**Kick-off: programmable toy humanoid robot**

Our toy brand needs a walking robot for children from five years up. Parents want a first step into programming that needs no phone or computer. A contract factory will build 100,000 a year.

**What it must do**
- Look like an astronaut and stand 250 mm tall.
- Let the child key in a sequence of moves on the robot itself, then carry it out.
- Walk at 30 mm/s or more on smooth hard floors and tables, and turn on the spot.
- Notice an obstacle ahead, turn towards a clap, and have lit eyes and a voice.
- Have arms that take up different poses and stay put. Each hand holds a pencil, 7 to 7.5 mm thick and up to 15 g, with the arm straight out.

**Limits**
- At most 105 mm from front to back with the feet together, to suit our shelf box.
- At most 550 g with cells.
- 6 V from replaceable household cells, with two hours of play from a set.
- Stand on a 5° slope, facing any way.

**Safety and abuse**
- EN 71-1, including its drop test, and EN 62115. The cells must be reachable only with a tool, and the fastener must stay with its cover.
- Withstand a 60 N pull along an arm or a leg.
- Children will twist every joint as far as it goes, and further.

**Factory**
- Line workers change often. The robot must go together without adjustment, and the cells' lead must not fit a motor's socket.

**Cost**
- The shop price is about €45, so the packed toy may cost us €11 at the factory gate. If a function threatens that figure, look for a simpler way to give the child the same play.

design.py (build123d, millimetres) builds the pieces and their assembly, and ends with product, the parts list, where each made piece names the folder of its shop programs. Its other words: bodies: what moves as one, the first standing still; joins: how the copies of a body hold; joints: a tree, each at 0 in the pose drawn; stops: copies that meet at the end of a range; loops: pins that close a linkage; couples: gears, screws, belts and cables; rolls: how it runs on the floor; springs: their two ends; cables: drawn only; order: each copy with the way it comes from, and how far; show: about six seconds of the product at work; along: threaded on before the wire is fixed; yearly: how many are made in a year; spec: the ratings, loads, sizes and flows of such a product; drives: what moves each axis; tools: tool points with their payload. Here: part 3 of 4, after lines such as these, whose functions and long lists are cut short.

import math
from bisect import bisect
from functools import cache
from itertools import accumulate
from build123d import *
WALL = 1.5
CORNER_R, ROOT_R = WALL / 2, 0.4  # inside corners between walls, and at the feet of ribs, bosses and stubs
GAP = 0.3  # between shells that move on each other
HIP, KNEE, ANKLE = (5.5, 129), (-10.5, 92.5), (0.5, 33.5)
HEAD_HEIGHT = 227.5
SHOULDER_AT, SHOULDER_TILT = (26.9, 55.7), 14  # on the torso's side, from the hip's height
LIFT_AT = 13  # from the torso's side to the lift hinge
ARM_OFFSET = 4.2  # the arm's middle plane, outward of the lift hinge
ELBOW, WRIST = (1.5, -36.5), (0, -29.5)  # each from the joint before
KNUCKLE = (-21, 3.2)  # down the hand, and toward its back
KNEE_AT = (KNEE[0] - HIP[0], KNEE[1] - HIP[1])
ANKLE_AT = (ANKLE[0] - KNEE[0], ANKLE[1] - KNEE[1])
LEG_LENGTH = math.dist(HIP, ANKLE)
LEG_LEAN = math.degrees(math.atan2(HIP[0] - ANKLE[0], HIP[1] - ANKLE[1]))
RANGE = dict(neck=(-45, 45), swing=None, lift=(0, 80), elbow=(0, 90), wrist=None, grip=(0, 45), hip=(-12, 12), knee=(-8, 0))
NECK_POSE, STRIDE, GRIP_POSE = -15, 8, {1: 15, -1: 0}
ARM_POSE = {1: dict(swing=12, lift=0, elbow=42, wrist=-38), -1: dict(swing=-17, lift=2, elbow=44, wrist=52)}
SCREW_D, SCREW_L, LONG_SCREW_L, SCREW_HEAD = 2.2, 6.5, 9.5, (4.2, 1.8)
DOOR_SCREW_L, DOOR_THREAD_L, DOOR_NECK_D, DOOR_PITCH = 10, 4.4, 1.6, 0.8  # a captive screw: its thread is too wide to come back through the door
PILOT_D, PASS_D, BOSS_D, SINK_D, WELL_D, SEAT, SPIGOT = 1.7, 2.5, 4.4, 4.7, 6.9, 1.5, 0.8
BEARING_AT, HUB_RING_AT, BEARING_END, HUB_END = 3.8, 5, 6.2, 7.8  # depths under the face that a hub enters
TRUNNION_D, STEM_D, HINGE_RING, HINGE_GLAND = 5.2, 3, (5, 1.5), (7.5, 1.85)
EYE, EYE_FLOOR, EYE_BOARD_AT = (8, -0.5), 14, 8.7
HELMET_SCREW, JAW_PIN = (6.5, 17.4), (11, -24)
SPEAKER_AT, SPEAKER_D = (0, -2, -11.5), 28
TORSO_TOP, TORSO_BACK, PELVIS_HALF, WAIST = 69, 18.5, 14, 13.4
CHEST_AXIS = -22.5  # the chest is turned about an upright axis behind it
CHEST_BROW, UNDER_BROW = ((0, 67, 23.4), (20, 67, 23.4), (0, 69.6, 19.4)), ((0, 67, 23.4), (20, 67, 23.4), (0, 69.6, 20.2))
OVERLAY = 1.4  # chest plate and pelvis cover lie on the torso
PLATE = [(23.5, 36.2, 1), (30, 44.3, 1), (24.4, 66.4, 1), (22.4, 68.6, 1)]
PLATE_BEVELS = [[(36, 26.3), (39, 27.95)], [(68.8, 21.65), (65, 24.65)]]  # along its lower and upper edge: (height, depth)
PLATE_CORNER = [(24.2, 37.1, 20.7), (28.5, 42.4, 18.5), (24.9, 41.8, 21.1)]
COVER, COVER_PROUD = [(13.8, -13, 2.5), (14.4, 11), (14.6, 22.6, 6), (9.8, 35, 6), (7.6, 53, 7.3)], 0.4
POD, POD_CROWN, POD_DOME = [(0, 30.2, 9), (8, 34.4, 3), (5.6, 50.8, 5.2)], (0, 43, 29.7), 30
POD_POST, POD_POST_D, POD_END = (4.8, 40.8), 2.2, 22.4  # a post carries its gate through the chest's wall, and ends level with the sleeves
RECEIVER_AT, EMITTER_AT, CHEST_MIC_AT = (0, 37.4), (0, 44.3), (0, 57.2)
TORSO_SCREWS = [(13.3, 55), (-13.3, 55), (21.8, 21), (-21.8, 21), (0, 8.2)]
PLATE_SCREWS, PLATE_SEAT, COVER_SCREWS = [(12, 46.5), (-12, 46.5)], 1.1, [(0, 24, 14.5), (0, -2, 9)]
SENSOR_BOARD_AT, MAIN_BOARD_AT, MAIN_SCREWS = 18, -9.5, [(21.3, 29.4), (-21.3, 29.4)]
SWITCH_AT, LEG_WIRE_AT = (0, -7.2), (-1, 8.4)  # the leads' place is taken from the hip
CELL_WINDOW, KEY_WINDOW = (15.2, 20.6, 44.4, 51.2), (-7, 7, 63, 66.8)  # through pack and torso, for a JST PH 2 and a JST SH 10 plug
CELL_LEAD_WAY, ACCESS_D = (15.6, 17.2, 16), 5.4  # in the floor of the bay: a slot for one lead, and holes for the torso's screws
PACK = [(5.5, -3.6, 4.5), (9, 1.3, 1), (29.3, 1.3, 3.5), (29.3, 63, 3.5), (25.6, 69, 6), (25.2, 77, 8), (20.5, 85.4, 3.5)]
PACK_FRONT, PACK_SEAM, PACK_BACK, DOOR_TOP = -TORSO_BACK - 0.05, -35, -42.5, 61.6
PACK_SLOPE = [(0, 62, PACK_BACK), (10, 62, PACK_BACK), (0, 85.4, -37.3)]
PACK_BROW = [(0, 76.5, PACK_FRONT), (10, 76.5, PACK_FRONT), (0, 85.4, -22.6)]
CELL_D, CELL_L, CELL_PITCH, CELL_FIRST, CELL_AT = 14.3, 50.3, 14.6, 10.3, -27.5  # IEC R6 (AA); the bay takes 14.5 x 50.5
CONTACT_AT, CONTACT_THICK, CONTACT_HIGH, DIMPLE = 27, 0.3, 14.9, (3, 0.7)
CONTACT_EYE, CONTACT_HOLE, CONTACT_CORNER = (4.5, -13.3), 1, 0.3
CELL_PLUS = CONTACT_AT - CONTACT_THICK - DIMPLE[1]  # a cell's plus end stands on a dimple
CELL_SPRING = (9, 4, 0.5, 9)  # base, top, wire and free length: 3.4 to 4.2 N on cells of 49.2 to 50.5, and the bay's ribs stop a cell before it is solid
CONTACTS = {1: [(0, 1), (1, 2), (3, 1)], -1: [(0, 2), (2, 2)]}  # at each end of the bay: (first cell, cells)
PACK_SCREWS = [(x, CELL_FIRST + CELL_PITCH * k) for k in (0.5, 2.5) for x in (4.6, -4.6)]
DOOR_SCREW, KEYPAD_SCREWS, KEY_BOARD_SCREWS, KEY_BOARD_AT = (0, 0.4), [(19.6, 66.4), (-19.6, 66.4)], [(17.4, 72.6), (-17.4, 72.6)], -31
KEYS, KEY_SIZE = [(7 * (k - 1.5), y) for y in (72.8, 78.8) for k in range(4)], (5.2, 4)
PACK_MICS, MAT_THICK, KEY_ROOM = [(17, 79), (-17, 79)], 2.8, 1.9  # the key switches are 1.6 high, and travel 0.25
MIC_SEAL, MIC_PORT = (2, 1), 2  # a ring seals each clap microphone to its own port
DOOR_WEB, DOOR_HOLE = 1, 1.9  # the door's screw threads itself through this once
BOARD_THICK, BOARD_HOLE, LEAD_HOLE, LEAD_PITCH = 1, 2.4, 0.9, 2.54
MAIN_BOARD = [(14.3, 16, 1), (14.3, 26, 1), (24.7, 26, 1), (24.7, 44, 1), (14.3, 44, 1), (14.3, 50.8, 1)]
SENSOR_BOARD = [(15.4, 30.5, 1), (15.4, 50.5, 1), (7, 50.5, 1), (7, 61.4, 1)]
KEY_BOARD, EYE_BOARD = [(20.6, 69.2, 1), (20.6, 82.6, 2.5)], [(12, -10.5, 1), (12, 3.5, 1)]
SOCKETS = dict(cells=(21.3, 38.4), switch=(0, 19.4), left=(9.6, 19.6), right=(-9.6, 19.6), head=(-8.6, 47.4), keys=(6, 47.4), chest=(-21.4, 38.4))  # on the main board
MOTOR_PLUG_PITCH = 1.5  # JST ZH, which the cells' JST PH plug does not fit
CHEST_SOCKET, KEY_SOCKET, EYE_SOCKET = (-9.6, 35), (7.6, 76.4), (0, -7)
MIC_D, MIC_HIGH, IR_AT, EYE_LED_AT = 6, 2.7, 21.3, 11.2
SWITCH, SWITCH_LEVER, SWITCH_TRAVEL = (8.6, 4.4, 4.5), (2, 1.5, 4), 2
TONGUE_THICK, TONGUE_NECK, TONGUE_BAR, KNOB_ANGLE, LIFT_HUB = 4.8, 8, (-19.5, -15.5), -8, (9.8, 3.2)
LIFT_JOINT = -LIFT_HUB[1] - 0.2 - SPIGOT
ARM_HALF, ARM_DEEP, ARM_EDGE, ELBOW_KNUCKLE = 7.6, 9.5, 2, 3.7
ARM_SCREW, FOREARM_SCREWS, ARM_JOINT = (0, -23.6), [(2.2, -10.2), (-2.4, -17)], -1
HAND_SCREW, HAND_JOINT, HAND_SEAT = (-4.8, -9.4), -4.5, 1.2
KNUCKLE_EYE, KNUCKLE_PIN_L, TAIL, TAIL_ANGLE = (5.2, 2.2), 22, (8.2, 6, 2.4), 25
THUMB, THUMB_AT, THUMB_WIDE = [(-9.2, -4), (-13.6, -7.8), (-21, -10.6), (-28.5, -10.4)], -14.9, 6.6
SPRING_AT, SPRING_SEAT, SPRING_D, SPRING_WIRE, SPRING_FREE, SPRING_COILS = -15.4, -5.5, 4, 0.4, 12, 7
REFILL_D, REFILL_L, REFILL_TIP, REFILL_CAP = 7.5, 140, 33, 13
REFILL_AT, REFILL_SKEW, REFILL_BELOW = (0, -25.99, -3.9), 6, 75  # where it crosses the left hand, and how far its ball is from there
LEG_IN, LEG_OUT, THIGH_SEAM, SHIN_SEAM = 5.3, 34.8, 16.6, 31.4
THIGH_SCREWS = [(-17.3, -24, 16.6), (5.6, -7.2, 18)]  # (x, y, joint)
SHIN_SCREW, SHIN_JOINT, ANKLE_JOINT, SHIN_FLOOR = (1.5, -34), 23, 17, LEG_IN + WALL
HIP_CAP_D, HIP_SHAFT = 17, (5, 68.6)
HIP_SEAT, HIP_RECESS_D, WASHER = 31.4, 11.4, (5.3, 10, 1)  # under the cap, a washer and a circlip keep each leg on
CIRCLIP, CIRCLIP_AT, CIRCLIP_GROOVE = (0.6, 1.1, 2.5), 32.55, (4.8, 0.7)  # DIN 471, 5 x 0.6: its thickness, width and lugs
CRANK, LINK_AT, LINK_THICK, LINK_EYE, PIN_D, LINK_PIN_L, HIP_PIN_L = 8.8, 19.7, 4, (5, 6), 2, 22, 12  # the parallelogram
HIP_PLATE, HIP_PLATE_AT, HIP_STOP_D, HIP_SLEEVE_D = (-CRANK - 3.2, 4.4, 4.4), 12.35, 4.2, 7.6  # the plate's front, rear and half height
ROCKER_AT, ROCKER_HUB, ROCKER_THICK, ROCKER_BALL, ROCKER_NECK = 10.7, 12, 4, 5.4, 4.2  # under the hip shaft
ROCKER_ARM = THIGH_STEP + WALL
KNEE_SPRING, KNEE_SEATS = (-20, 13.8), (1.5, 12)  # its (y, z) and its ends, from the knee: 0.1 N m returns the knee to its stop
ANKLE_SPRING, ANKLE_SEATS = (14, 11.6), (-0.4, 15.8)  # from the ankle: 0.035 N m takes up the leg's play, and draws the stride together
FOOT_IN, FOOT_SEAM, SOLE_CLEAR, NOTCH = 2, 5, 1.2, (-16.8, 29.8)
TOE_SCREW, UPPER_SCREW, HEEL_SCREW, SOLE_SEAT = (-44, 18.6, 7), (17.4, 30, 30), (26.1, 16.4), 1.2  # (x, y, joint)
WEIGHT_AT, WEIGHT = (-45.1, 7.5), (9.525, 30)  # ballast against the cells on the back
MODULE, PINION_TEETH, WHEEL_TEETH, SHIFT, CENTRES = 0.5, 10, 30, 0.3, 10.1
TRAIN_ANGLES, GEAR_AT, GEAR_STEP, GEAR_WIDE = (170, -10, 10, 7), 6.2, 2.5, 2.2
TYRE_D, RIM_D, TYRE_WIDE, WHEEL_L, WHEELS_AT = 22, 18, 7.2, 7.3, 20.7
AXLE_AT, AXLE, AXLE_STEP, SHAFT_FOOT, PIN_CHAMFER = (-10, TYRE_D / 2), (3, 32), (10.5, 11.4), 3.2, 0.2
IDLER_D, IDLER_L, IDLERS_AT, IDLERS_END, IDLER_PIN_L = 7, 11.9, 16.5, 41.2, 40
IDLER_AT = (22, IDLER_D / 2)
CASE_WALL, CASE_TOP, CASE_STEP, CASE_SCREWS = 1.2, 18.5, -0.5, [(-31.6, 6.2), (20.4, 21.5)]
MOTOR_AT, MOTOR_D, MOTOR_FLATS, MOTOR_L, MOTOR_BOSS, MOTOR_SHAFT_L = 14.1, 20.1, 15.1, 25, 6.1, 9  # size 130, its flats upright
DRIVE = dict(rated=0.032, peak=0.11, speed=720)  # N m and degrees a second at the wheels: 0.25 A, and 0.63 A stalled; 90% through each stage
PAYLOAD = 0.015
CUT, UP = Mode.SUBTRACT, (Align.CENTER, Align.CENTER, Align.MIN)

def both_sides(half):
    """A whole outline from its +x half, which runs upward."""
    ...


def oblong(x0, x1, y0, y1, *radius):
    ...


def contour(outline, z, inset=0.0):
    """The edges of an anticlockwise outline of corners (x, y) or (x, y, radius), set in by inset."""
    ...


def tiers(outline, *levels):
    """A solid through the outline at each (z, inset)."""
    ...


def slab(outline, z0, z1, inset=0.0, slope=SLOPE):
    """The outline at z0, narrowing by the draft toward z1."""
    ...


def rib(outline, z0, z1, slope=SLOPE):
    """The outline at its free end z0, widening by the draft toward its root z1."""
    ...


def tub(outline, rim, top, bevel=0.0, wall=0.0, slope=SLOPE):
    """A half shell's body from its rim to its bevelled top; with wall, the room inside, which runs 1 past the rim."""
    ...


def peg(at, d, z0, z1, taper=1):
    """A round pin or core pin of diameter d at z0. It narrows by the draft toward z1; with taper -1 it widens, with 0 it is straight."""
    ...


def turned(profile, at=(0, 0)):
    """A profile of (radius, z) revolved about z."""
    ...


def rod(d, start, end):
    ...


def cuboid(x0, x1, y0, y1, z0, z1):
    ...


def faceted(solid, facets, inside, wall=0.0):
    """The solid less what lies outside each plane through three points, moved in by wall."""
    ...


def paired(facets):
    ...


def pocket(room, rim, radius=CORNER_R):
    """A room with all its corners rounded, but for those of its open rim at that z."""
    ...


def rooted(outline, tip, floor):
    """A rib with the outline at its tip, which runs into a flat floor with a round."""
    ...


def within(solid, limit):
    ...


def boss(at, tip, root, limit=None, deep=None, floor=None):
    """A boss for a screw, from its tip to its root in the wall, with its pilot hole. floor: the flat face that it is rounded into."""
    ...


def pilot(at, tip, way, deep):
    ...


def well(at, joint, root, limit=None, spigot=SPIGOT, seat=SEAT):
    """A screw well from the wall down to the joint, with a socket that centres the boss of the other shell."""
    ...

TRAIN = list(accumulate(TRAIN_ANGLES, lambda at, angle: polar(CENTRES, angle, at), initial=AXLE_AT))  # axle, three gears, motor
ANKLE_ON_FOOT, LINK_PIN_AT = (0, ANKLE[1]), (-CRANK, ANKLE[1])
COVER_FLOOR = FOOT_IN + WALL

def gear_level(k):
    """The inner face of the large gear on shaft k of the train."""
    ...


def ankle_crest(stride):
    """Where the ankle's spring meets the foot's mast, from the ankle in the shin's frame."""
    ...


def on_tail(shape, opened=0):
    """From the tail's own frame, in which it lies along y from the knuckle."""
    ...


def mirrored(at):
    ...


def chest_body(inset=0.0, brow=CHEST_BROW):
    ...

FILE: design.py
def overlay_boss(at, tip, deep, proud):
    add(within(peg(at, BOSS_D, tip, 32, -0.75), chest_body(0.7 - proud)))
    add(pilot(at, tip, 1, deep), mode=CUT)


def plate_bevel(edge, inner):
    axis = Axis((0, 0, CHEST_AXIS), (0, 1, 0))
    return Solid.revolve(Face(Wire.make_polygon([(0, *edge), (0, *inner), (0, edge[0], 32)])).rotate(axis, -60), 120, axis)


@cache
def make_chest_plate():
    with BuildPart() as plate:
        add(faceted(within(slab(both_sides(PLATE), 10, 33), chest_body()), paired([PLATE_CORNER]), (0, 50, 0)))
        add([plate_bevel(*bevel) for bevel in PLATE_BEVELS], mode=CUT)
        add(chest_body(OVERLAY, UNDER_BROW), mode=CUT)
        add(rib(both_sides(COVER), 10, 33), mode=CUT)
        for at in PLATE_SCREWS:
            overlay_boss(at, SENSOR_BOARD_AT + PLATE_SEAT, 5.1, 0)
        add(turned([(0, 22), (1, 22), (1, 25.8), (2, 25.9), (2.4, 28), (0, 28)], CHEST_MIC_AT), mode=CUT)
    return plate.part


def cover_room(inset=OVERLAY):
    """The torso under the cover, and a step that blunts the cover's lower edge."""
    return [chest_body(inset), rod(2 * (34.9 - inset), (0, -16, CHEST_AXIS), (0, -9, CHEST_AXIS))]


@cache
def make_pelvis_cover():
    with BuildPart() as cover:
        add(within(slab(both_sides(COVER), 5, 33), chest_body(-COVER_PROUD)))
        add(cover_room(), mode=CUT)
        add(rib(both_sides(POD), 20, 33), mode=CUT)
        for *at, joint in COVER_SCREWS:
            overlay_boss(at, joint + SEAT, 5.7, COVER_PROUD)
    return cover.part


def pod_eyes():
    return [turned([(0, 20), (1.65, 20), (1.8, 27.4), (2.5, 28), (2.7, 32), (0, 32)], at) for at in (RECEIVER_AT, EMITTER_AT)]


@cache
def make_sensor_pod():
    """Its two sleeves keep the emitter's light from the receiver."""
    r = 3.05
    with BuildPart() as pod:
        add(within(slab(both_sides(POD), 22, 33), Pos(*POD_CROWN) * Pos(0, 0, -POD_DOME) * Rot(90, 0, 0) * Solid.make_sphere(POD_DOME)))
        add(chest_body(OVERLAY), mode=CUT)
        add([turned([(0, POD_END), (r - 0.35, POD_END), (r - 0.08, POD_END + 0.4), (r, 24.6), (r, 27), (0, 27)], at) for at in (RECEIVER_AT, EMITTER_AT)])
        add(peg(POD_POST, POD_POST_D, 27, POD_END, 2))
        add(pod_eyes(), mode=CUT)
    return pod.part


# ---------------------------------------------------------------- backpack

PACK_FLOOR, MIC_FACE = PACK_FRONT - WALL, KEY_BOARD_AT - MIC_HIGH
DOOR_SEAT = PACK_SEAM + DOOR_THREAD_L - DOOR_SCREW_L  # where the head of the door's screw bears


def cell_height(k):
    return CELL_FIRST + k * CELL_PITCH


def housing_body(wall=0.0):
    return faceted(tub(both_sides(PACK), PACK_SEAM, PACK_FRONT, 1.4, wall), [PACK_BROW], (0, 40, PACK_SEAM), wall)


def housing_rooms():
    """The cell bay and the key board's room, with a wall between them."""
    rim = PACK_SEAM - 1
    room = faceted(tub(both_sides(PACK), PACK_SEAM, PACK_FRONT, wall=WALL), [PACK_BROW], (0, 40, PACK_SEAM), WALL)
    return [pocket(part, rim) for part in room.cut(rib(oblong(-31, 31, DOOR_TOP, DOOR_TOP + 1.1), rim, PACK_FRONT)).solids()]


def housing_holes():
    x0, x1, y = CELL_LEAD_WAY
    windows = [rib(oblong(*window), -18, PACK_FLOOR - CORNER_R - 0.1) for window in ((*CELL_WINDOW, 0.6), (*KEY_WINDOW, 0.6), (x0, x1, y, CELL_WINDOW[2] + 1))]
    return windows + [peg(at, d, -17, -22, 0) for d, spots in ((PASS_D, PACK_SCREWS), (ACCESS_D, TORSO_SCREWS)) for at in spots]


@cache
def make_backpack():
    """The cell bay below, the key board's room above."""
    limit, root = housing_body(0.7), PACK_FRONT - 0.7
    with BuildPart() as pack:
        add(housing_body())
        add(housing_rooms(), mode=CUT)
        for s, plates in CONTACTS.items():
            span = lambda a, b: sorted((s * (CONTACT_AT + a), s * (CONTACT_AT + b)))
            for y in {cell_height(first + k - 0.5) for first, count in plates for k in (0, count)}:  # T-shaped ribs over the contacts' edges
                add(within(rib(oblong(*span(-1.5, -0.5), y - 1.9, y + 1.9), PACK_SEAM + 3, root), limit))
                add(within(rib(oblong(*span(-1, 2), y - 0.7, y + 0.7), PACK_SEAM + 3, root), limit))
            add([within(rib(oblong(*span(0.2, 2), cell_height(k) - 1.2, cell_height(k) + 1.2), PACK_SEAM + 0.5, root), limit) for k in range(4)])  # back the contacts
        beds = [rod(CELL_D + 0.2, (-20, cell_height(k), CELL_AT), (20, cell_height(k), CELL_AT)) for k in range(4)]
        add([within(rooted(oblong(x - 0.55, x + 0.55, 0, DOOR_TOP + 0.5), CELL_AT + 2.8, PACK_FLOOR), limit).cut(*beds) for x in (8.6, -8.6)])  # cradles
        add(within(rib(oblong(-2, 2, -4, DOOR_SCREW[1]), PACK_SEAM, root), limit))
        for at in (DOOR_SCREW, *KEYPAD_SCREWS):
            boss(at, PACK_SEAM, root, floor=PACK_FLOOR)
        for at in KEY_BOARD_SCREWS:
            boss(at, KEY_BOARD_AT + BOARD_THICK, root, floor=PACK_FLOOR)
        add(within(rib(oblong(-0.6, 0.6, 71, 81), KEY_BOARD_AT + BOARD_THICK, root), limit))  # backs the board under the keys
        add(housing_holes(), mode=CUT)
    return pack.part


@cache
def lid_body(part, wall=0.0):
    """The back of the pack: part 1 is the keypad's cover, -1 the door."""
    whole = faceted(tub(both_sides(PACK), PACK_SEAM, PACK_BACK, 3.4, wall), [PACK_SLOPE], (0, 40, PACK_SEAM), wall)
    return within(whole, tub(oblong(-40, 40, *sorted((DOOR_TOP + part * 0.1, DOOR_TOP + part * 80))), PACK_SEAM + 0.5, -50, wall=wall))


def door_tabs(play=0.0):
    return [cuboid(x - 5 - play, x + 5 + play, DOOR_TOP - 1, DOOR_TOP + 2.5, PACK_SEAM + play, PACK_SEAM - 1.4 - play) for x in (8, -8)]


def key_cap(at, play=0.0):
    (x, y), (wide, high) = at, KEY_SIZE
    top = PACK_BACK - 1.1 + (y - PACK_SLOPE[0][1]) * (PACK_SLOPE[2][2] - PACK_BACK) / (PACK_SLOPE[2][1] - PACK_SLOPE[0][1])
    return tiers(oblong(x - wide / 2, x + wide / 2, y - high / 2, y + high / 2, 1.2), (KEY_BOARD_AT - MAT_THICK + 0.3, -0.05 - play), (top + 0.4, 0.05 - play), (top, 0.45 - play))


def keypad_holes():
    return [key_cap(at, 0.25) for at in KEYS] + [peg(at, MIC_PORT, -33, -42, 0) for at in PACK_MICS]


@cache
def make_keypad_cover():
    with BuildPart() as cover:
        add(lid_body(1))
        add(lid_body(1, WALL), mode=CUT)
        for at in KEYPAD_SCREWS:
            well(at, PACK_SEAM, -45, lid_body(1, 0.7), 0)
        add([within(rib(oblong(x - 0.5, x + 0.5, 70, 81.6), KEY_BOARD_AT - MAT_THICK - 0.05, -45), lid_body(1, 0.7).fuse(cuboid(-20, 20, 69, 82, -30, -35))) for x in (0,)])  # holds the mat down
        for at in PACK_MICS:  # a sleeve holds the seal on each microphone's face
            add(within(peg(at, MIC_D, MIC_FACE - 0.2, -45, -1), lid_body(1, 0.7).fuse(cuboid(-22, 22, 70, 83, -30, -35))))
            add(peg(at, MIC_SEAL[0] + 2.3 * MIC_SEAL[1], MIC_FACE, MIC_FACE - 0.8 * MIC_SEAL[1]), mode=CUT)
        add(keypad_holes(), mode=CUT)
        add(door_tabs(0.15), mode=CUT)
    return cover.part


@cache
def make_battery_door():
    with BuildPart() as door:
        add(lid_body(-1))
        add(lid_body(-1, WALL), mode=CUT)
        add([within(rib(oblong(x - 0.5, x + 0.5, -5, 70), PACK_SEAM, PACK_BACK), lid_body(-1, 0.7)) for x in (15, -15)])  # keep the cells down
        add([within(rib(oblong(*sorted((s * (CONTACT_AT - 0.8), s * 30)), 2.5, DOOR_TOP - 1), PACK_SEAM, PACK_BACK), lid_body(-1, 0.7)) for s in (1, -1)])  # and the contacts
        add(door_tabs())
        add(within(peg(DOOR_SCREW, WELL_D - 0.6, PACK_SEAM, PACK_BACK, -1), lid_body(-1, 0.5)))
        add([peg(DOOR_SCREW, SINK_D, DOOR_SEAT, PACK_BACK - 1, -1), peg(DOOR_SCREW, DOOR_HOLE, PACK_SEAM, DOOR_SEAT, 0)], mode=CUT)
        add(peg(DOOR_SCREW, PASS_D + 0.2, PACK_SEAM, DOOR_SEAT + DOOR_WEB), mode=CUT)  # the undone screw's thread draws back into this
    return door.part


@cache
def make_key_mat():
    """A web that clears the switches, and stands on the board with its middle bar."""
    with BuildPart() as mat:
        add(slab(oblong(-13.9, 13.9, 69.6, 82, 1), KEY_BOARD_AT - KEY_ROOM, KEY_BOARD_AT - MAT_THICK))
        add(rib(oblong(-0.6, 0.6, 70, 81.6), KEY_BOARD_AT, KEY_BOARD_AT - KEY_ROOM - 0.3))
        add([key_cap(at) for at in KEYS])
    return mat.part


def contact_outline(cells):
    """The blank of a contact, with a barb on each side; its upper edge is y = 0."""
    half, r = cells * CELL_PITCH / 2 - 0.95, CONTACT_CORNER
    return both_sides([(half, -CONTACT_HIGH, r), (half, -8), (half + 0.24, -6.6), (half + 0.24, -6.1), (half, -5.8), (half, 0, r)])


def dimple_places(cells):
    return [((k - (cells - 1) / 2) * CELL_PITCH, PACK_FLOOR - CONTACT_HIGH - CELL_AT) for k in range(cells)]


@cache
def make_contact(cells):
    """cells 1: an end contact, with a hole for its lead; 2: a bridge from cell to cell. A dimple meets a plus end, or centres a spring."""
    r, high = DIMPLE[0] / 2, DIMPLE[1]
    dimple = lambda at, z: turned([(0, z), (r + high, z), (r, z + high), (0, z + high)], at)
    with BuildPart() as contact:
        with BuildSketch():
            add(Face(Wire(contour(contact_outline(cells), 0))))
            if cells == 1:
                with Locations(*mirrored(CONTACT_EYE)):
                    Circle(CONTACT_HOLE / 2, mode=CUT)
        extrude(amount=CONTACT_THICK)
        add([dimple(at, CONTACT_THICK) for at in dimple_places(cells)])
        add([dimple(at, 0) for at in dimple_places(cells)], mode=CUT)
    return contact.part




def leads(at):
    return [(at[0] + s * LEAD_PITCH / 2, at[1]) for s in (-1, 1)]


def bare_board(half, screws, leaded):
    with BuildPart() as board:
        extrude(Face(Wire(contour(both_sides(half), 0))), BOARD_THICK, dir=(0, 0, 1))
        with Locations(*screws):
            Cylinder(BOARD_HOLE / 2, BOARD_THICK, align=UP, mode=CUT)
        for at in leaded:
            with Locations(*leads(at)):
                Cylinder(LEAD_HOLE / 2, BOARD_THICK, align=UP, mode=CUT)
    return board.part


def make_main_board():
    return bare_board(MAIN_BOARD, MAIN_SCREWS, [])


def make_sensor_board():
    return bare_board(SENSOR_BOARD, PLATE_SCREWS, [RECEIVER_AT, EMITTER_AT, CHEST_MIC_AT])


def make_key_board():
    return bare_board(KEY_BOARD, KEY_BOARD_SCREWS, PACK_MICS)


def make_eye_board():
    return bare_board(EYE_BOARD, [(0, EYE[1])], mirrored(EYE))


@cache
def make_screw(length):
    r, (head, high) = SCREW_D / 2, SCREW_HEAD
    with BuildPart() as screw:
        with BuildSketch(Plane.XZ):
            Polygon((0, -length), (0.2, -length), (r, 0.8 * SCREW_D - length), (r, 0), (head / 2, 0), (head / 2, 0.6 * high), (head / 3, high), (0, high), align=None)
        revolve(axis=Axis.Z)
        with BuildSketch(Plane.XY.offset(high)):
            Rectangle(2.2, 0.5)
            Rectangle(0.5, 2.2)
        extrude(amount=-1, mode=CUT)
    return screw.part


@cache
def make_door_screw():
    r, neck, (head, high) = SCREW_D / 2, DOOR_NECK_D / 2, SCREW_HEAD
    with BuildPart() as screw:
        with BuildSketch(Plane.XZ):
            Polygon((0, -DOOR_SCREW_L), (neck, -DOOR_SCREW_L), (r, 0.4 - DOOR_SCREW_L), (r, DOOR_THREAD_L - DOOR_SCREW_L), (neck, DOOR_THREAD_L - DOOR_SCREW_L), (neck, 0),
                    (head / 2, 0), (head / 2, 0.6 * high), (head / 3, high), (0, high), align=None)
        revolve(axis=Axis.Z)
        with BuildSketch(Plane.XY.offset(high)):
            Rectangle(2.2, 0.5)
            Rectangle(0.5, 2.2)
        extrude(amount=-1, mode=CUT)
    return screw.part

@cache
def make_cell_spring():
    """Its coils nest, so it is drawn as the cone that they fill with the cell in place"""
    base, top, wire, _ = CELL_SPRING
    high = CONTACT_AT - CONTACT_THICK + CELL_PLUS - CELL_L
    with BuildPart() as spring:
        with BuildSketch(Plane.XZ):
            Polygon((base / 2 - wire, 0), (base / 2, 0), (base / 2, wire), (top / 2, high), (top / 2 - wire, high), (top / 2 - wire, high - wire), align=None)
        revolve(axis=Axis.Z)
    return spring.part


@cache
def make_washer():
    bore, d, thick = WASHER
    with BuildPart() as washer:
        Cylinder(d / 2, thick, align=UP)
        Cylinder(bore / 2, thick, align=UP, mode=CUT)
    return washer.part


@cache
def make_circlip():
    """As it sits in its groove; it thins toward its lugs."""
    (thick, wide, lug), r = CIRCLIP, CIRCLIP_GROOVE[0] / 2
    with BuildPart() as clip:
        with BuildSketch():
            with Locations((0, 0.2 * wide)):
                Circle(r + 0.8 * wide)
            with Locations((0, -0.6 * r)):
                Rectangle(4.2, r + lug, align=(Align.CENTER, Align.MAX))
            Circle(r + lug, mode=Mode.INTERSECT)
            Circle(r, mode=CUT)
            Rectangle(0.8, 2 * (r + lug), align=(Align.CENTER, Align.MAX), mode=CUT)
            with Locations(*mirrored((1.25, -3.7))):
                Circle(0.5, mode=CUT)
        extrude(amount=thick)
    return clip.part


@cache
def make_ring(bore, cord):
    with BuildPart() as ring:
        Torus((bore + cord) / 2, cord / 2)
    return ring.part


@cache
def make_lamp(d):
    """A leaded 3 or 5 mm lens, standing on its flange."""
    high = 1.72 * d
    with BuildPart() as lamp:
        Cylinder(d / 2, high, align=UP)
        fillet(lamp.edges().sort_by(Axis.Z)[-1], d / 2 - 0.15)
        Cylinder(d / 2 + 0.4, 1, align=UP)
        with Locations(*[(*at, -2) for at in leads((0, 0))]):
            Box(0.5, 0.5, 4)
    return lamp.part


@cache
def make_microphone():
    with BuildPart() as capsule:
        Cylinder(MIC_D / 2, MIC_HIGH, align=UP)
        fillet(capsule.edges().filter_by(GeomType.CIRCLE), 0.25)
        with Locations(*[(*at, -1) for at in leads((0, 0))]):
            Cylinder(0.25, 2)
    return capsule.part


@cache
def make_cell():
    with BuildPart() as cell:
        Cylinder(CELL_D / 2, CELL_L - 1.2, align=UP)
        chamfer(cell.edges().filter_by(GeomType.CIRCLE), 0.4)
        Cylinder(2.55, CELL_L, align=UP)
    return cell.part


MOTOR_TABS = [(s * 0.33 * MOTOR_D, 0, -MOTOR_L - 1.5) for s in (1, -1)]


@cache
def make_motor():
    with BuildPart() as motor:
        for less, top, length in ((0, 0, MOTOR_L - 5), (1, 5 - MOTOR_L, 5)):  # can and end cap
            with BuildSketch(Plane.XY.offset(top)):
                Circle((MOTOR_D - less) / 2)
                Rectangle(MOTOR_D, MOTOR_FLATS - less, mode=Mode.INTERSECT)
            extrude(amount=-length)
        fillet(motor.faces().sort_by(Axis.Z)[-1].edges(), 0.9)
        add(peg((0, 0), MOTOR_BOSS, -MOTOR_L - 1.5, 1.6, 0))
        Cylinder(PIN_D / 2 + 0.02, 5.2, mode=CUT)
        with Locations(*MOTOR_TABS):
            Box(0.4, 2, 3)
    return motor.part


@cache
def make_motor_shaft():
    with BuildPart() as shaft:
        add(peg((0, 0), PIN_D, -2.5, MOTOR_SHAFT_L, 0))
        chamfer(shaft.edges().group_by(Axis.Z)[-1], 0.2)
    return shaft.part


SPEAKER_PADS = [(s * 1.35, -8.9, -3.9) for s in (1, -1)]


def make_speaker():
    r = SPEAKER_D / 2
    with BuildPart() as speaker:
        with BuildSketch(Plane.XZ):
            Polygon((0, -5), (6.75, -5), (6.75, -3.1), (r - 2.6, -3.1), (r - 2.3, -1.1), (r, -1.1), (r, 0), (r - 2, 0), (r - 2, -0.4), (r - 4.8, -0.4), (4.9, -1.8), (2.5, -0.9), (0, -0.6), align=None)
        revolve(axis=Axis.Z)
        add([peg((x, y), 2, z, -3, 0) for x, y, z in SPEAKER_PADS])
    return speaker.part


SWITCH_PINS = [(k * SWITCH_TRAVEL, 0, -3.2) for k in (-1, 0, 1)]


def make_power_switch():
    with BuildPart() as body:
        Box(*SWITCH, align=UP)
        with Locations((0, 0, SWITCH[2])):
            Box(SWITCH_LEVER[0] + SWITCH_TRAVEL, SWITCH_LEVER[1] + 0.2, 2, mode=CUT)
        with Locations(*SWITCH_PINS):
            Box(0.6, 0.4, 4, align=UP)
    return body.part


def make_power_switch_lever():
    with BuildPart() as lever:
        with Locations((-SWITCH_TRAVEL / 2, 0, SWITCH[2] - 0.95)):
            Box(*SWITCH_LEVER[:2], SWITCH_LEVER[2] + 0.95, align=UP)
    return lever.part


def make_refill():
    """The ballpoint refill in the left hand, from its ball."""
    r, end = REFILL_D / 2, REFILL_L - REFILL_CAP
    with BuildPart() as refill:
        with BuildSketch(Plane.XZ):
            Polygon((0, 0), (0.4, 0.2), (1.1, 4), (1.1, 8), (1.6, 8.4), (1.6, REFILL_TIP), (2.5, REFILL_TIP + 1), (2.5, REFILL_TIP + 3), (r, REFILL_TIP + 5), (r, end), (0, end), align=None)
        revolve(axis=Axis.Z)
    return refill.part


def make_refill_cap():
    with BuildPart() as cap:
        add(peg((0, 0), REFILL_D, REFILL_L - REFILL_CAP, REFILL_L, 0))
        fillet(cap.edges().sort_by(Axis.Z)[-1], 0.8)
        with Locations((0, 0, REFILL_L)), PolarLocations(REFILL_D / 2, 4):
            Box(2, 1.2, REFILL_CAP, mode=CUT)
    return cap.part


# ---------------------------------------------------------------- how the pieces go together

SIDE, FRONT, OVER = Plane.YZ.location, Plane.XZ.location, Rot(180, 0, 0)
HIP_HEIGHT = ANKLE[1] + LEG_LENGTH * math.cos(math.radians(STRIDE))
X, Y, Z = Vector(1, 0, 0), Vector(0, 1, 0), Vector(0, 0, 1)
HANDS = {1: "Left", -1: "Right"}
STANDING = {"left knee": 0, "right knee": 0}  # both knees on their stops, as they are in every stride
PLACES, BODIES = {}, {}
JOINS, JOINTS, STOPS, LOOPS, COUPLES, SPRINGS, ORDER, WHEELS, DRIVES, TOOLS = ([] for _ in range(10))


class Link:
    """A body, and the frame that its pieces are drawn in. On the right side its z runs the other way."""

    def __init__(self, name, frame, side=1):
        self.name, self.frame, self.side = name, frame, side
        BODIES.setdefault(name, [])

    def point(self, *at):
        x, y, z = Vector(*at)
        return [round(v, 3) for v in (self.frame * Pos(x, y, self.side * z)).position]

    def way(self, *along):
        x, y, z = Vector(*along).normalized()
        return [round(v, 6) for v in (self.frame * Pos(x, y, self.side * z)).position - self.frame.position]

    def fit(self, piece, place=Location()):
        PLACES.setdefault(piece, []).append(self.frame * place)
        BODIES[self.name].append(f"{piece}-{len(PLACES[piece])}")
        return BODIES[self.name][-1]

    def own(self, piece, place=Location()):
        """A piece of which there is a left and a right one."""
        return self.fit(f"{HANDS[self.side]} {piece}", place)

    def put(self, piece, at=(0, 0), z=0, up=1, turn=0):
        """A piece that serves both sides, its own z along up."""
        place = Pos(*at, self.side * z) * Rot(0, 0, turn)
        return self.fit(piece, place if up * self.side > 0 else place * OVER)

    def step(self, copies, along, travel):
        return {"put": [copies] if isinstance(copies, str) else copies, "from": self.way(along), "travel": travel}

    def screws(self, spots, z, up, travel=30):
        """The step that drives screws whose heads bear at z."""
        return self.step([self.put("Screw", at, z, up) for at in spots], Z * up, travel)


def first(copy):
    return {"put": [copy]}


def group(name, *steps):
    ORDER.append({"group": name, "steps": list(steps)})
    return "@" + name


def join(how, base, *copies):
    JOINS.extend([copy, base, how] for copy in copies)


def hinge(name, on, moves, at, axis, limits=None, pose=0, stops=(), **more):
    """at and axis are in the frame of the link that moves; stops: the two copies that meet at each end."""
    joint = {"name": name, "type": "hinge", "on": on.name, "moves": moves.name, "at": moves.point(at), "axis": Link(moves.name, moves.frame).way(axis), **more}
    if limits:
        joint["range"] = [round(limit - pose, 1) for limit in limits]
        STOPS.extend({"joint": name, "at": end, "between": list(pair)} for end, pair in zip(joint["range"], stops))
    JOINTS.append(joint)


def hub_with_ring(link, kind, origin, inward, corner):
    """Returns the hub, its ring and their group; corner: the way in which its key stands."""
    place = Plane(origin, x_dir=inward, z_dir=corner).location
    hub, ring = link.fit(f"{kind.title()} hub", place), link.fit(f"{kind.title()} friction ring", place * Pos(HUB_RING_AT, 0, 0) * Rot(0, 90, 0))
    return hub, ring, group(f"{link.name} hub", first(hub), {"put": [ring], "in_place": "opened"})  # the ring is stretched over the flange


torso = Link("torso", Pos(0, 0, HIP_HEIGHT) * FRONT)
torso_back, torso_front = torso.fit("Torso back"), torso.fit("Torso front")
pelvis = Link("torso", Pos(0, HIP[0], HIP_HEIGHT) * SIDE)
hip_shaft = pelvis.put("Hip shaft", z=-HIP_SHAFT[1] / 2)
ROCKER_POSE, *ROCKER_RANGE = (math.degrees(math.asin(ROCKER_AT * math.tan(math.radians(hip)) / ROCKER_ARM)) for hip in (-STRIDE, *RANGE["hip"]))
beam = Link("rocker", Pos(0, HIP[0], HIP_HEIGHT - ROCKER_AT) * Rot(0, 0, ROCKER_POSE))
rocker = beam.fit("Rocker")
# The stops of the hips end the rocker's travel too
hinge(beam.name, torso, beam, (0, 0, 0), Z, ROCKER_RANGE, ROCKER_POSE, [("Left thigh inner-1", "Hip plate-1")] * 2, after=STANDING)


def build_drive(foot, name):
    """The side cover with the motor, the gears, the wheels and the idlers."""
    spinning = lambda part: Link(f"{name} {part}", foot.frame, foot.side)
    axle, rotor, gears = spinning("wheels"), spinning("motor"), [spinning(f"gear {k}") for k in (1, 2, 3)]
    turns = list(accumulate(TRAIN_ANGLES, lambda turn, toward: toward + 180 + 180 / PINION_TEETH - (turn - toward) * WHEEL_TEETH / PINION_TEETH, initial=0))
    cover, case, motor = foot.own("foot cover"), foot.own("gear case"), foot.put("Motor", TRAIN[4], MOTOR_AT, -1, 90)
    pins = [foot.put(piece, TRAIN[k], SHAFT_FOOT) for k, piece in ((1, "Pin"), (3, "Short pin"))] + [foot.put("Idler pin", IDLER_AT, SHAFT_FOOT)]
    shaft, motor_shaft = axle.put("Axle", AXLE_AT, SHAFT_FOOT), rotor.put("Motor shaft", TRAIN[4], MOTOR_AT, -1)
    train = [link.put(piece, at, gear_level(min(k, 3)), turn=turn % 360) for k, (link, piece, at, turn)
             in enumerate(zip([axle, *gears, rotor], ["Axle gear", *["Compound gear"] * 3, "Motor pinion"], TRAIN, turns))]
    ends = ((WHEELS_AT, 1), (WHEELS_AT + 2 * WHEEL_L, -1))
    wheels, tyres = ([axle.put(piece, AXLE_AT, z, up) for z, up in ends] for piece in ("Wheel", "Tyre"))
    join("press", cover, *pins)  # lightly: case and sole keep them in
    join("press", shaft, train[0], *wheels)
    join("press", motor_shaft, train[4])
    for link, at in zip([axle, *gears, rotor], TRAIN):
        hinge(link.name, foot, link, (*at, MOTOR_AT), Z)
    for k, (slow, fast) in enumerate(zip([axle, *gears], [*gears, rotor])):
        COUPLES.append({"follows": fast.name, "drive": slow.name, "ratio": -WHEEL_TEETH / PINION_TEETH, "between": [train[k + 1], train[k]]})
    WHEELS.append([axle.name, *tyres])
    DRIVES.append({"joint": axle.name, "by": [motor, motor_shaft], **DRIVE})
    idlers = []
    for k, up in enumerate((1, -1)):
        roller = spinning(f"idler {k + 1}")
        idlers.append(roller.put("Idler roller", IDLER_AT, (IDLERS_AT, IDLERS_END)[k], up))
        hinge(roller.name, foot, roller, (*IDLER_AT, IDLERS_AT + IDLER_L), Z)
        WHEELS.append([roller.name, idlers[-1]])
    shod = []
    for k, (wheel, tyre, (_, up)) in enumerate(zip(wheels, tyres, ends)):
        join("press", wheel, tyre)  # stretched on, and meant to slip when forced
        shod.append(group(f"{name} wheel {k + 1}", first(wheel), foot.step(tyre, Z * up, 10)))
    motor_set = group(f"{name} motor with pinion", {"put": [motor, motor_shaft]}, foot.step(train[4], -Z, 8))
    axle_set = group(f"{name} axle", first(shaft), foot.step(train[0], Z, 25))
    return group(f"{name} drive", first(cover), foot.step(pins, Z, 20), *(foot.step(gear, Z, 20) for gear in train[3:0:-1]), foot.step(axle_set, Z, 20),
                 foot.step(case, Z, 45), foot.screws(CASE_SCREWS, MOTOR_AT, 1, 35), foot.step(motor_set, Z, 40), *(foot.step(part, Z, 35) for part in shod + idlers))


def lay_spring(piece, shin, rear, other, front):
    """A spring that lies forward from its seat at rear in the shin, to the point front of the other link."""
    x, y, z = rear
    spring = shin.fit(piece, Plane((x, y, shin.side * z), z_dir=-X).location)
    SPRINGS.append({"copy": spring, "from": [shin.name, shin.point(rear)], "to": [other.name, shin.point(front, y, z)]})
    return spring


def build_leg(side):
    """Returns the thigh, the shin and the foot, and the steps that hang the leg on the hip shaft."""
    name, stride = HANDS[side].lower(), side * STRIDE
    thigh = Link(f"{name} thigh", pelvis.frame * Rot(0, 0, LEG_LEAN - stride), side)
    shin = Link(f"{name} shin", thigh.frame * Pos(*KNEE_AT), side)
    foot = Link(f"{name} foot", shin.frame * Pos(*ANKLE_AT) * Rot(0, 0, stride - LEG_LEAN) * Pos(0, -ANKLE[1]), side)
    tie = Link(f"{name} leg link", pelvis.frame * Pos(-CRANK, 0) * Rot(0, 0, LEG_LEAN - stride) * Pos(CRANK, 0), side)
    hip = Link("torso", pelvis.frame, side)
    thigh_in, thigh_out, shin_in, shin_out = thigh.own("thigh inner"), thigh.own("thigh outer"), shin.own("shin inner"), shin.own("shin outer")
    upper, sole, weight = foot.own("foot upper"), foot.own("sole"), foot.put("Toe weight", WEIGHT_AT, COVER_FLOOR + 0.2)
    link, link_pin = tie.fit("Leg link", Pos(0, 0, side * LINK_AT)), foot.put("Link pin", LINK_PIN_AT, 9)
    plate, hip_pin = hip.put("Hip plate", z=HIP_PLATE_AT), hip.put("Hip pin", (-CRANK, 0), HIP_PLATE_AT - 1.7)
    washer, clip = hip.put("Hip washer", z=HIP_SEAT + 0.05), hip.put("Circlip", z=CIRCLIP_AT)
    hip_cap, knee_cap, ankle_cap = thigh.put("Hip cap", z=LEG_OUT), thigh.put("Joint cap", KNEE_AT, LEG_OUT + 0.1), shin.put("Ankle cap", ANKLE_AT, LEG_OUT)
    springs = [lay_spring("Knee spring", shin, (KNEE_SEATS[1], *KNEE_SPRING), thigh, KNEE_SEATS[0]),
               lay_spring(f"{HANDS[side]} ankle spring", shin, Vector(ANKLE_AT) + Vector(ANKLE_SEATS[1], *ANKLE_SPRING), foot, ANKLE_AT[0] + ankle_crest(stride))]
    join("press", upper, link_pin)  # lightly: the shin keeps it in
    join("press", plate, hip_pin)
    join("glue", thigh_out, hip_cap, knee_cap)
    join("glue", shin_out, ankle_cap)
    hinge(f"{name} hip", torso, thigh, (0, 0, LINK_AT), -Z, RANGE["hip"], stride, [(thigh_in, plate)] * 2, lifted=True, after=STANDING)
    # The knee gives when the leg is pulled straight or the toe is pushed up, off the floor; its spring returns it, and keeps the thigh pressed on the shin's edge
    hinge(f"{name} knee", thigh, shin, (0, 0, LINK_AT), Z, RANGE["knee"], 0, [(shin_in, thigh_in)] * 2, lifted=True, holds_by=[thigh_in, shin_in])
    hinge(f"{name} ankle", shin, foot, (*ANKLE_ON_FOOT, LINK_AT), Z)
    hinge(tie.name, torso, tie, (-CRANK, 0, LINK_AT), -Z)
    LOOPS.append({"between": [tie.name, foot.name], "at": foot.point(*LINK_PIN_AT, LINK_AT), "axis": [1, 0, 0]})
    LOOPS.append({"between": [thigh.name, beam.name], "at": beam.point(side * ROCKER_ARM, 0, 0), "axis": [1, 0, 0], "type": "slot",
                  "along": thigh.way(Vector(0, ROCKER_ARM, ROCKER_AT).rotate(Axis.Z, -LEG_LEAN))})  # the ball's way between the slot's flanks
    upper_set = group(f"{name} foot upper", first(upper), foot.step(link_pin, Z, 40))
    plate_set = group(f"{name} hip plate", first(plate), hip.step(hip_pin, Z, 20))
    base = group(f"{name} foot base", first(build_drive(foot, name)), foot.step(weight, Z, 35), foot.step(sole, Z, 55), foot.screws([HEEL_SCREW], FOOT_SEAM - SOLE_SEAT, -1))
    # The motor's lead is laid in the open shin and thigh, and the link is put on its two pins in sight, before the outer shells go on
    leg = group(f"{name} leg", first(shin_in), foot.step(upper_set, Z, 40), foot.step(base, -Z, 60), foot.screws([UPPER_SCREW[:2]], UPPER_SCREW[2] - SEAT, -1, 40),
                foot.step(foot.put("Long screw", TOE_SCREW[:2], FOOT_SEAM - SOLE_SEAT, -1), -Z, 30), thigh.step(thigh_in, Z, 35), shin.step(springs, Z, 30),
                hip.step(plate_set, -Z, 20), thigh.step(link, Z, 25), thigh.step(thigh_out, Z, 25), *(thigh.screws([at], joint - SEAT, -1) for *at, joint in THIGH_SCREWS),
                shin.step(shin_out, Z, 35), shin.screws([SHIN_SCREW], SHIN_JOINT + SEAT, 1), shin.screws([ANKLE_AT], ANKLE_JOINT - SEAT, -1), shin.step([knee_cap, ankle_cap], Z, 15))
    return (thigh, shin, foot), [hip.step(leg, Z, 60), *(hip.step(part, Z, 15) for part in (washer, clip, hip_cap))]


def build_hand(hand, name):
    """Returns the wrist's ring, and the hand's group."""
    side = hand.side
    flat = Link(hand.name, hand.frame * Rot(0, 90 - 90 * side, 0))
    fingers = Link(f"{name} fingers", flat.frame * Pos(0, *KNUCKLE) * Rot(-GRIP_POSE[side], 0, 0) * Pos(0, *KNUCKLE).inverse())
    back, palm, thumb = hand.own("hand back"), hand.own("palm"), hand.own("thumb", Pos(THUMB_AT, 0, 0) * Rot(0, 90 * side, 0))
    block, spring = fingers.fit("Fingers"), hand.put(f"{HANDS[side]} finger spring", (0, SPRING_AT), SPRING_SEAT)
    _, ring, hub_set = hub_with_ring(hand, "wrist", (0, 0, 0), Y, Z * side)
    pin = hand.fit("Knuckle pin", Plane((-KNUCKLE_PIN_L / 2, KNUCKLE[0], side * KNUCKLE[1]), z_dir=X).location)
    join("press", palm, pin)  # the hand's back covers its ends
    hinge(f"{name} grip", hand, fingers, (0, *KNUCKLE), -X, RANGE["grip"], GRIP_POSE[side], [(block, back), (block, palm)])
    top = on_tail(Pos(0, SPRING_AT - KNUCKLE[0] + 0.3, -TAIL[2] / 2)).position
    SPRINGS.append({"copy": spring, "from": [hand.name, hand.point(0, SPRING_AT, SPRING_SEAT)], "to": [fingers.name, fingers.point(top)]})
    TOOLS.append({"on": block, "at": hand.point(REFILL_AT), "payload_kg": PAYLOAD})
    return ring, group(hand.name, first(palm), hand.step(thumb, Z, 20), hand.step([hub_set, spring], Z, 20), hand.step(block, Z, 25), hand.step(pin, X, 30), hand.step(back, Z, 25),
                       hand.screws([HAND_SCREW], HAND_JOINT - HAND_SEAT, -1))


def build_arm(side):
    """Returns the hand, and the arm's group."""
    name, pose = HANDS[side].lower(), ARM_POSE[side]
    base = Pos(side * SHOULDER_AT[0], 0, HIP_HEIGHT + SHOULDER_AT[1]) * Rot(0, -side * SHOULDER_TILT, 0) * Rot(-pose["swing"], 0, 0)
    lift = base * Pos(side * LIFT_AT, 0, 0) * Rot(0, -side * pose["lift"], 0)
    outward = FRONT * Rot(0, 90 - 90 * side, 0)
    shoulder, knuckle = Link(f"{name} shoulder", base * outward, side), Link(f"{name} upper arm", lift * outward)
    arm = Link(knuckle.name, lift * SIDE * Pos(0, 0, side * ARM_OFFSET), side)
    forearm = Link(f"{name} forearm", arm.frame * Pos(*ELBOW) * Rot(0, 0, -pose["elbow"]), side)
    hand = Link(f"{name} hand", forearm.frame * Pos(*WRIST) * Rot(0, -side * pose["wrist"], 0), side)
    front, back, tongue = shoulder.own("shoulder front"), shoulder.own("shoulder back"), knuckle.fit("Lift tongue")
    arm_in, arm_out, fore_in, fore_out = arm.own("upper arm inner"), arm.own("upper arm outer"), forearm.own("forearm inner"), forearm.own("forearm outer")
    _, ring, hub_set = hub_with_ring(Link(shoulder.name, base), "shoulder", (0, 0, 0), X * -side, Y)
    lift_ring = knuckle.put("Hinge friction ring", z=LIFT_HUB[1] - HINGE_GLAND[1] / 2)
    elbow_ring, cap = arm.put("Hinge friction ring", ELBOW, ELBOW_KNUCKLE + GAP + HINGE_GLAND[1] / 2), arm.put("Joint cap", ELBOW, ARM_HALF + 0.1)
    wrist_ring, hand_set = build_hand(hand, name)
    join("glue", arm_out, cap)
    for joint, on, moves, axis, stop, holds in (("swing", torso, shoulder, X * -side, None, (ring, torso_back)), ("lift", shoulder, knuckle, Z, (tongue, front), (lift_ring, front)),
                                                ("elbow", arm, forearm, -Z, (fore_out, arm_out), (elbow_ring, fore_out)), ("wrist", forearm, hand, Y * -side, None, (wrist_ring, fore_out))):
        hinge(f"{name} {joint}", on, moves, (0, 0, 0), axis, RANGE[joint], pose[joint], [stop] * 2, holds_by=list(holds))
    arm_set = group(arm.name, first(tongue), knuckle.step(lift_ring, Z, 8), arm.step(arm_in, -Z, 20), arm.step(arm_out, Z, 20), arm.screws([ARM_SCREW], ARM_JOINT - SEAT, -1), arm.step(elbow_ring, Z, 10))
    limb = group(f"{name} limb", first(fore_in), forearm.step(hand_set, Z, 30), arm.step(arm_set, Z, 30), forearm.step(fore_out, Z, 25), forearm.screws(FOREARM_SCREWS, ARM_JOINT - SEAT, -1), arm.step(cap, Z, 10))
    return hand, group(f"{name} arm", first(limb), shoulder.step(front, Z, 40), shoulder.step(hub_set, -Z, 25), shoulder.step(back, -Z, 40), shoulder.screws([(LIFT_AT, 0)], LIFT_JOINT - SEAT, -1))


def build_head():
    head = Link("head", Pos(0, 0, HIP_HEIGHT + HEAD_HEIGHT - HIP[1]) * Rot(0, 0, NECK_POSE) * FRONT)
    front, back, visor, face = (head.fit(piece) for piece in ("Helmet front", "Helmet back", "Visor", "Inner face"))
    board, speaker = head.put("Eye board", z=EYE_BOARD_AT, up=-1, turn=180), head.put("Speaker", SPEAKER_AT[:2], SPEAKER_AT[2], -1, 180)
    lamps = [head.put("Eye LED", at, EYE_LED_AT) for at in mirrored(EYE)]
    hub, ring, hub_set = hub_with_ring(head, "neck", (0, HIP[1] + TORSO_TOP - HEAD_HEIGHT, 0), -Y, -Z)
    join("solder", board, *lamps)
    join("glue", back, speaker)
    hinge("neck", torso, head, (0, HIP[1] + TORSO_TOP - HEAD_HEIGHT, 0), Y, RANGE["neck"], NECK_POSE, [(hub, torso_back)] * 2, holds_by=[ring, torso_front])
    eyes = group("eyes", first(board), head.step(lamps, Z, 10))
    mask = group("face", first(face), head.step(eyes, -Z, 20), head.screws([(0, EYE[1])], EYE_BOARD_AT - BOARD_THICK, -1, 10))
    rear = group("helmet back", first(back), head.step(speaker, Z, 25))
    return head, group("head", first(front), *(head.step(part, -Z, 40) for part in (visor, mask, hub_set, rear)), head.screws(mirrored(HELMET_SCREW), -SEAT, -1))


def build_chest():
    plate, cover, pod = (torso.fit(piece) for piece in ("Chest plate", "Pelvis cover", "Sensor pod"))
    board = torso.put("Sensor board", z=SENSOR_BOARD_AT, up=-1, turn=180)
    sensors = [torso.put("Infrared emitter", EMITTER_AT, IR_AT), torso.put("Infrared receiver", RECEIVER_AT, IR_AT), torso.put("Microphone", CHEST_MIC_AT, SENSOR_BOARD_AT)]
    join("solder", board, *sensors)
    join("glue", torso_front, pod)
    loaded = group("sensors", first(board), torso.step(sensors, Z, 10))
    return group("chest", first(torso_front), *(torso.step(part, Z, 25) for part in (plate, cover, pod)), torso.step(loaded, -Z, 35),
                 torso.screws(PLATE_SCREWS, SENSOR_BOARD_AT - BOARD_THICK, -1), *(torso.screws([at], joint, -1) for *at, joint in COVER_SCREWS))


def build_backpack():
    """Returns the steps that screw it to the torso, and those that load it."""
    pack, lid, door, mat = (torso.fit(piece) for piece in ("Backpack", "Keypad cover", "Battery door", "Key mat"))
    board = torso.put("Key board", z=KEY_BOARD_AT + BOARD_THICK, up=-1, turn=180)
    microphones = [torso.put("Microphone", at, KEY_BOARD_AT, -1) for at in PACK_MICS]
    seals = [torso.put("Microphone seal", at, MIC_FACE - 0.4 * MIC_SEAL[1]) for at in PACK_MICS]
    contacts = []
    for s, plates in CONTACTS.items():
        for start, count in plates:
            plate = torso.fit("End contact" if count == 1 else "Bridge contact",
                              Plane((s * CONTACT_AT, cell_height(start + (count - 1) / 2), PACK_FLOOR - CONTACT_HIGH), x_dir=Y * s, z_dir=X * -s).location)
            springs = [torso.fit("Cell spring", Plane((s * (CONTACT_AT - CONTACT_THICK), cell_height(k), CELL_AT), z_dir=X * -s).location)
                       for k in range(start, start + count) if (-1) ** k != s]  # at a minus end
            join("solder", plate, *springs)
            contacts.append(group(f"contact {len(contacts) + 1}", first(plate), torso.step(springs, X * -s, 10)) if springs else plate)
    cells = [torso.fit("AA cell", Plane((s * (CELL_PLUS - CELL_L), cell_height(k), CELL_AT), z_dir=X * s).location) for k, s in enumerate((1, -1, 1, -1))]
    join("solder", board, *microphones)
    keys, cover = group("keys", first(board), torso.step(microphones, -Z, 6)), group("keypad cover", first(lid), torso.step(seals, Z, 10))
    case = group("backpack", first(pack), torso.step(contacts, -Z, 20), torso.step(keys, -Z, 15), torso.screws(KEY_BOARD_SCREWS, KEY_BOARD_AT, -1), torso.step(mat, -Z, 15),
                 torso.step(cover, -Z, 20), torso.screws(KEYPAD_SCREWS, PACK_SEAM - SEAT, -1))
    screw, slid = torso.put("Door screw", DOOR_SCREW, DOOR_SEAT, -1), {"put": [door], "path": [[0, 0, -3], [0, 20, 0]]}
    driven = {**torso.step(screw, -Z, 30), "lead": DOOR_PITCH, "at": torso.point(*DOOR_SCREW, DOOR_SEAT)}
    return [torso.step(case, -Z, 30), torso.screws(PACK_SCREWS, PACK_FLOOR, -1)], [*(torso.step(cell, -Z, 25) for cell in cells), slid, driven]


def build_back():
    """The steps that fit the switch, the main board, and the hip shaft with both legs and the rocker in the torso's back."""
    place = Pos(*SWITCH_AT, WALL + SWITCH[2] - TORSO_BACK) * OVER
    slider = Link("switch lever", torso.frame * place)
    switch, lever, board = torso.fit("Power switch", place), slider.fit("Power switch lever"), torso.put("Main board", z=MAIN_BOARD_AT)
    join("glue", torso_back, switch)
    JOINTS.append({"name": "power", "type": "slide", "on": "torso", "moves": slider.name, "at": slider.point(0, 0, SWITCH[2]), "axis": slider.way(X), "range": [0, SWITCH_TRAVEL]})
    hips = group("hips", first(hip_shaft), *legs[-1][1], beam.step(rocker, X, 10), *legs[1][1])
    return [first(torso_back), torso.step([switch, lever], Z, 25), torso.step(board, Z, 20), torso.screws(MAIN_SCREWS, MAIN_BOARD_AT + BOARD_THICK, 1), torso.step(hips, Z, 60)]


head, head_set = build_head()
arms, legs = ({side: build(side) for side in HANDS} for build in (build_arm, build_leg))
chest, (pack_on, cells_in), back_steps = build_chest(), build_backpack(), build_back()
left_hand, REFILL_WAY = arms[1][0], -X.rotate(Axis.Z, -REFILL_SKEW)
held = Link("refill", left_hand.frame * Plane(Vector(REFILL_AT) - REFILL_WAY * REFILL_BELOW, z_dir=REFILL_WAY).location)
refill = [held.fit("Refill"), held.fit("Refill cap")]
JOINTS.append({"name": "refill", "type": "slide", "on": left_hand.name, "moves": held.name, "at": left_hand.point(REFILL_AT), "axis": held.way(Z),
               "range": [0, 300], "loose": True, "holds_by": ["Fingers-1", refill[0]]})
# Pack, legs and head are plugged into the main board while the torso is open, and the chest last, on its long lead. The torso's screws are driven through the empty cell bay.
# The legs hang straight while the chest goes on, so that it passes over the ledges of the thighs.
ORDER += [*back_steps[:-1], *pack_on, back_steps[-1], torso.step([head_set, arms[1][1], arms[-1][1]], Z, 60), torso.step(chest, Z, 90), torso.screws(TORSO_SCREWS, -SEAT, -1, 45),
          *cells_in, left_hand.step(refill, REFILL_WAY, 100)]

# ---------------------------------------------------------------- cables

CABLES = []
BIG_PLUG, MOTOR_PLUG, SMALL_PLUG = 6, 4.5, 4.3  # heights of the JST PH, ZH and SH sockets
BOARD_TOP = MAIN_BOARD_AT + BOARD_THICK


def wire(d, colour, *stations):
    """Each station is a link, a point and a direction in its frame."""
    CABLES.append({"d": d, "finish": f"{colour} plastic", "through": [[link.name, link.point(at), link.way(along)] for link, at, along in stations]})


def plug(socket, high, dx=0, dy=0, way=1):
    x, y = SOCKETS[socket]
    return torso, (x + dx, y + dy, BOARD_TOP + high), Z * way


def wire_motor(side, k, colour):
    (thigh, shin, foot), (x, y), socket = legs[side][0], TRAIN[4], HANDS[side].lower()
    end, at = MOTOR_AT - MOTOR_TABS[0][2], 0.45 * k - HIP[0] - LEG_WIRE_AT[0]
    last = ([(foot, (11.2, 26.4, 35.6), (0, -0.3, 1)), (foot, (x, y + MOTOR_TABS[0][0], end), -Y)] if k < 0 else
            [(foot, (17.6, 24.4, 34.6), (0.7, -0.8, 0.6)), (foot, (20, 14, 39), (0, -1, 0.2)), (foot, (x + 1, y - MOTOR_TABS[0][0], end), -X)])
    wire(0.8, colour, plug(socket, MOTOR_PLUG, side * k * MOTOR_PLUG_PITCH / 2), (torso, (side * (8.6 + k), 16, 1.4), (-0.3 * side, -1, 0)), (torso, (side * (7.4 + 0.5 * k), 11.6, -2 + 0.6 * k), (0, -1, -0.7)),
         *((torso, (side * out, LEG_WIRE_AT[1], at), X * side) for out in (11.8, 15.8)),
         (thigh, (-4.6, 4.2, 20.6 + 0.5 * k), (-0.3, -1, 0.45)), (thigh, (-4.6 + 0.4 * k, -3, 20.8 + 0.5 * k), (0, -1, 0.2)), (thigh, (-7, -16, 24 + 0.5 * k), (-0.35, -1, 0)),
         (thigh, (KNEE_AT[0] + 1, KNEE_AT[1], 24 + 0.5 * k), -Y), (shin, (3.5, -12, 24 + 0.5 * k), (0.3, -1, 0)), (shin, (12, -34, 24 + 0.5 * k), (0.4, -1, 0)),
         (shin, (16.2, -46, 24 + 0.5 * k), (0.2, -1, 0)), (foot, (8.8 + 0.45 * k, 36, 24), (0.1, -1, 0)), (foot, (11.2 + 0.6 * k, 27.6, 29.4), (0.3, -0.4, 1)), *last)


def wire_cells(cell, k, colour):
    """The lower lead lies in the slot of the bay's floor; both leave by the plug's window."""
    y, z = cell_height(cell) - k * CONTACT_EYE[0], PACK_FLOOR - CONTACT_HIGH - CONTACT_EYE[1]
    way, (x0, x1, y0, y1) = sum(CELL_LEAD_WAY[:2]) / 2, CELL_WINDOW
    run = ([(torso, (21.4, 16.8, -21.6), (-1, 0.3, 0)), (torso, (way + 0.3, 19, -20.2), (-0.4, 1, 0.45)),
            *((torso, (way, at, PACK_FLOOR + 0.7), Y) for at in (24, y0 - 1)), (torso, (way, y0 + 2.4, -15.8), Z)] if cell == 0 else
           [(torso, (22.4, 48.6, -21.5), (-1, -0.45, 0.15)), (torso, (x1 - 2, y0 + 2.6, -17.6), Z)])
    x = way if cell == 0 else x1 - 2
    wire(0.9, colour, (torso, (CONTACT_AT - CONTACT_THICK, y, z), (-1, 0.1 * (k < 0), 0)), *run, (torso, (x, y0 + 2.4, -3.4), Z),
         (torso, (19.4 + 0.7 * k, 42.6 + 0.3 * k, 2.4 - 0.9 * k), (0.45, -1, 0)), plug("cells", BIG_PLUG, dy=k, way=-1))


def wire_head(k, colour):
    """One lead of the speaker and one of the eyes."""
    x, y, z = SPEAKER_PADS[k < 0]
    ends = {-1: [(head, (x, -16.5, -2), (0, 1, -0.45)), (head, (x, SPEAKER_AT[1] + y, SPEAKER_AT[2] - z), (0, 0.4, -1))],
            1: [(head, (0.5 * k, -12, -0.6), Y), (head, (0.5 * k, EYE_SOCKET[1], EYE_BOARD_AT - BOARD_THICK - SMALL_PLUG), Z)]}
    for pair, end in ends.items():
        wire(0.7, colour[pair], plug("head", SMALL_PLUG, pair + 0.5 * k), (torso, (-6 + pair + 0.5 * k, 52, 1.4 + 0.4 * pair), (0.7, 1, 0.1)),
             (torso, (0.5 * k, 61, 0.8 * pair), Y), (head, (0.5 * k, -23, 0.8 * pair), Y), *end)


# Rails: 6 V from four AA cells, 1.3 A with both motors stalled, through a Schottky diode, a 1.1 A resettable fuse and a MOSFET that the slide switch gates; 3.3 V, 60 mA, from a regulator.
# Motors (0.18 A as the tyres slip, 0.63 A stalled): each has one bridge of a DRV8847 (0.7 A), a 0.25 A resettable fuse and a pair of 0.8 leads down its leg. Any key stops them; the slide switch cuts their rail.
# Speaker and eyes: two pairs through the neck, each from 6 V and back to its own low-side transistor. Infrared emitter, receiver and chest microphone: five cores to the sensor board.
# Keys (2 x 4 matrix) and the two clap microphones: ten cores to the key board. Soldered leads are tacked with hot-melt as their relief, which isn't drawn
for k, colour in ((1, "red"), (-1, "black")):
    for side in HANDS:
        wire_motor(side, k, colour)
    wire_cells(0 if k > 0 else 3, -k, colour)
    wire_head(k, {-1: "white" if k > 0 else "grey", 1: "yellow" if k > 0 else "red"})
    pin = SWITCH_PINS[1 + (k > 0)]
    wire(0.7, "blue", (torso, (pin[0], SWITCH_AT[1], WALL + SWITCH[2] - TORSO_BACK - pin[2]), Z), (torso, (2 + 0.8 * k, -5.8, -2.6), (0.2, 0.5, 1)), (torso, (3.8 + 0.6 * k, 0, 0.4), (0.3, 1, 0.1)), (torso, (5.2 + 0.45 * k, 8, 0.6), Y),
         (torso, (1.8 + 0.5 * k, 15, 0.6), (-0.5, 1, 0)), plug("switch", SMALL_PLUG, 0.5 * k, way=-1))
for k, colour in enumerate(("green", "white", "yellow", "red", "black"), -2):
    wire(0.6, colour, plug("chest", SMALL_PLUG, dy=k), (torso, (-16, 38.4 + 0.8 * k, 0.4), X), (torso, (11, 38.4 + 0.7 * k, 0.8), X), (torso, (14.4, 38.4 + 0.7 * k, 4.2), Z),
         (torso, (11, 38.4 + 0.7 * k, 7.6), -X), (torso, (-3 + 0.4 * k, 37.4 + 0.6 * k, 7.6), (-1, -0.3, 0)),
         (torso, (CHEST_SOCKET[0] + k, CHEST_SOCKET[1], SENSOR_BOARD_AT - BOARD_THICK - SMALL_PLUG), Z))  # a 65 mm loop, to plug it with the chest held aside
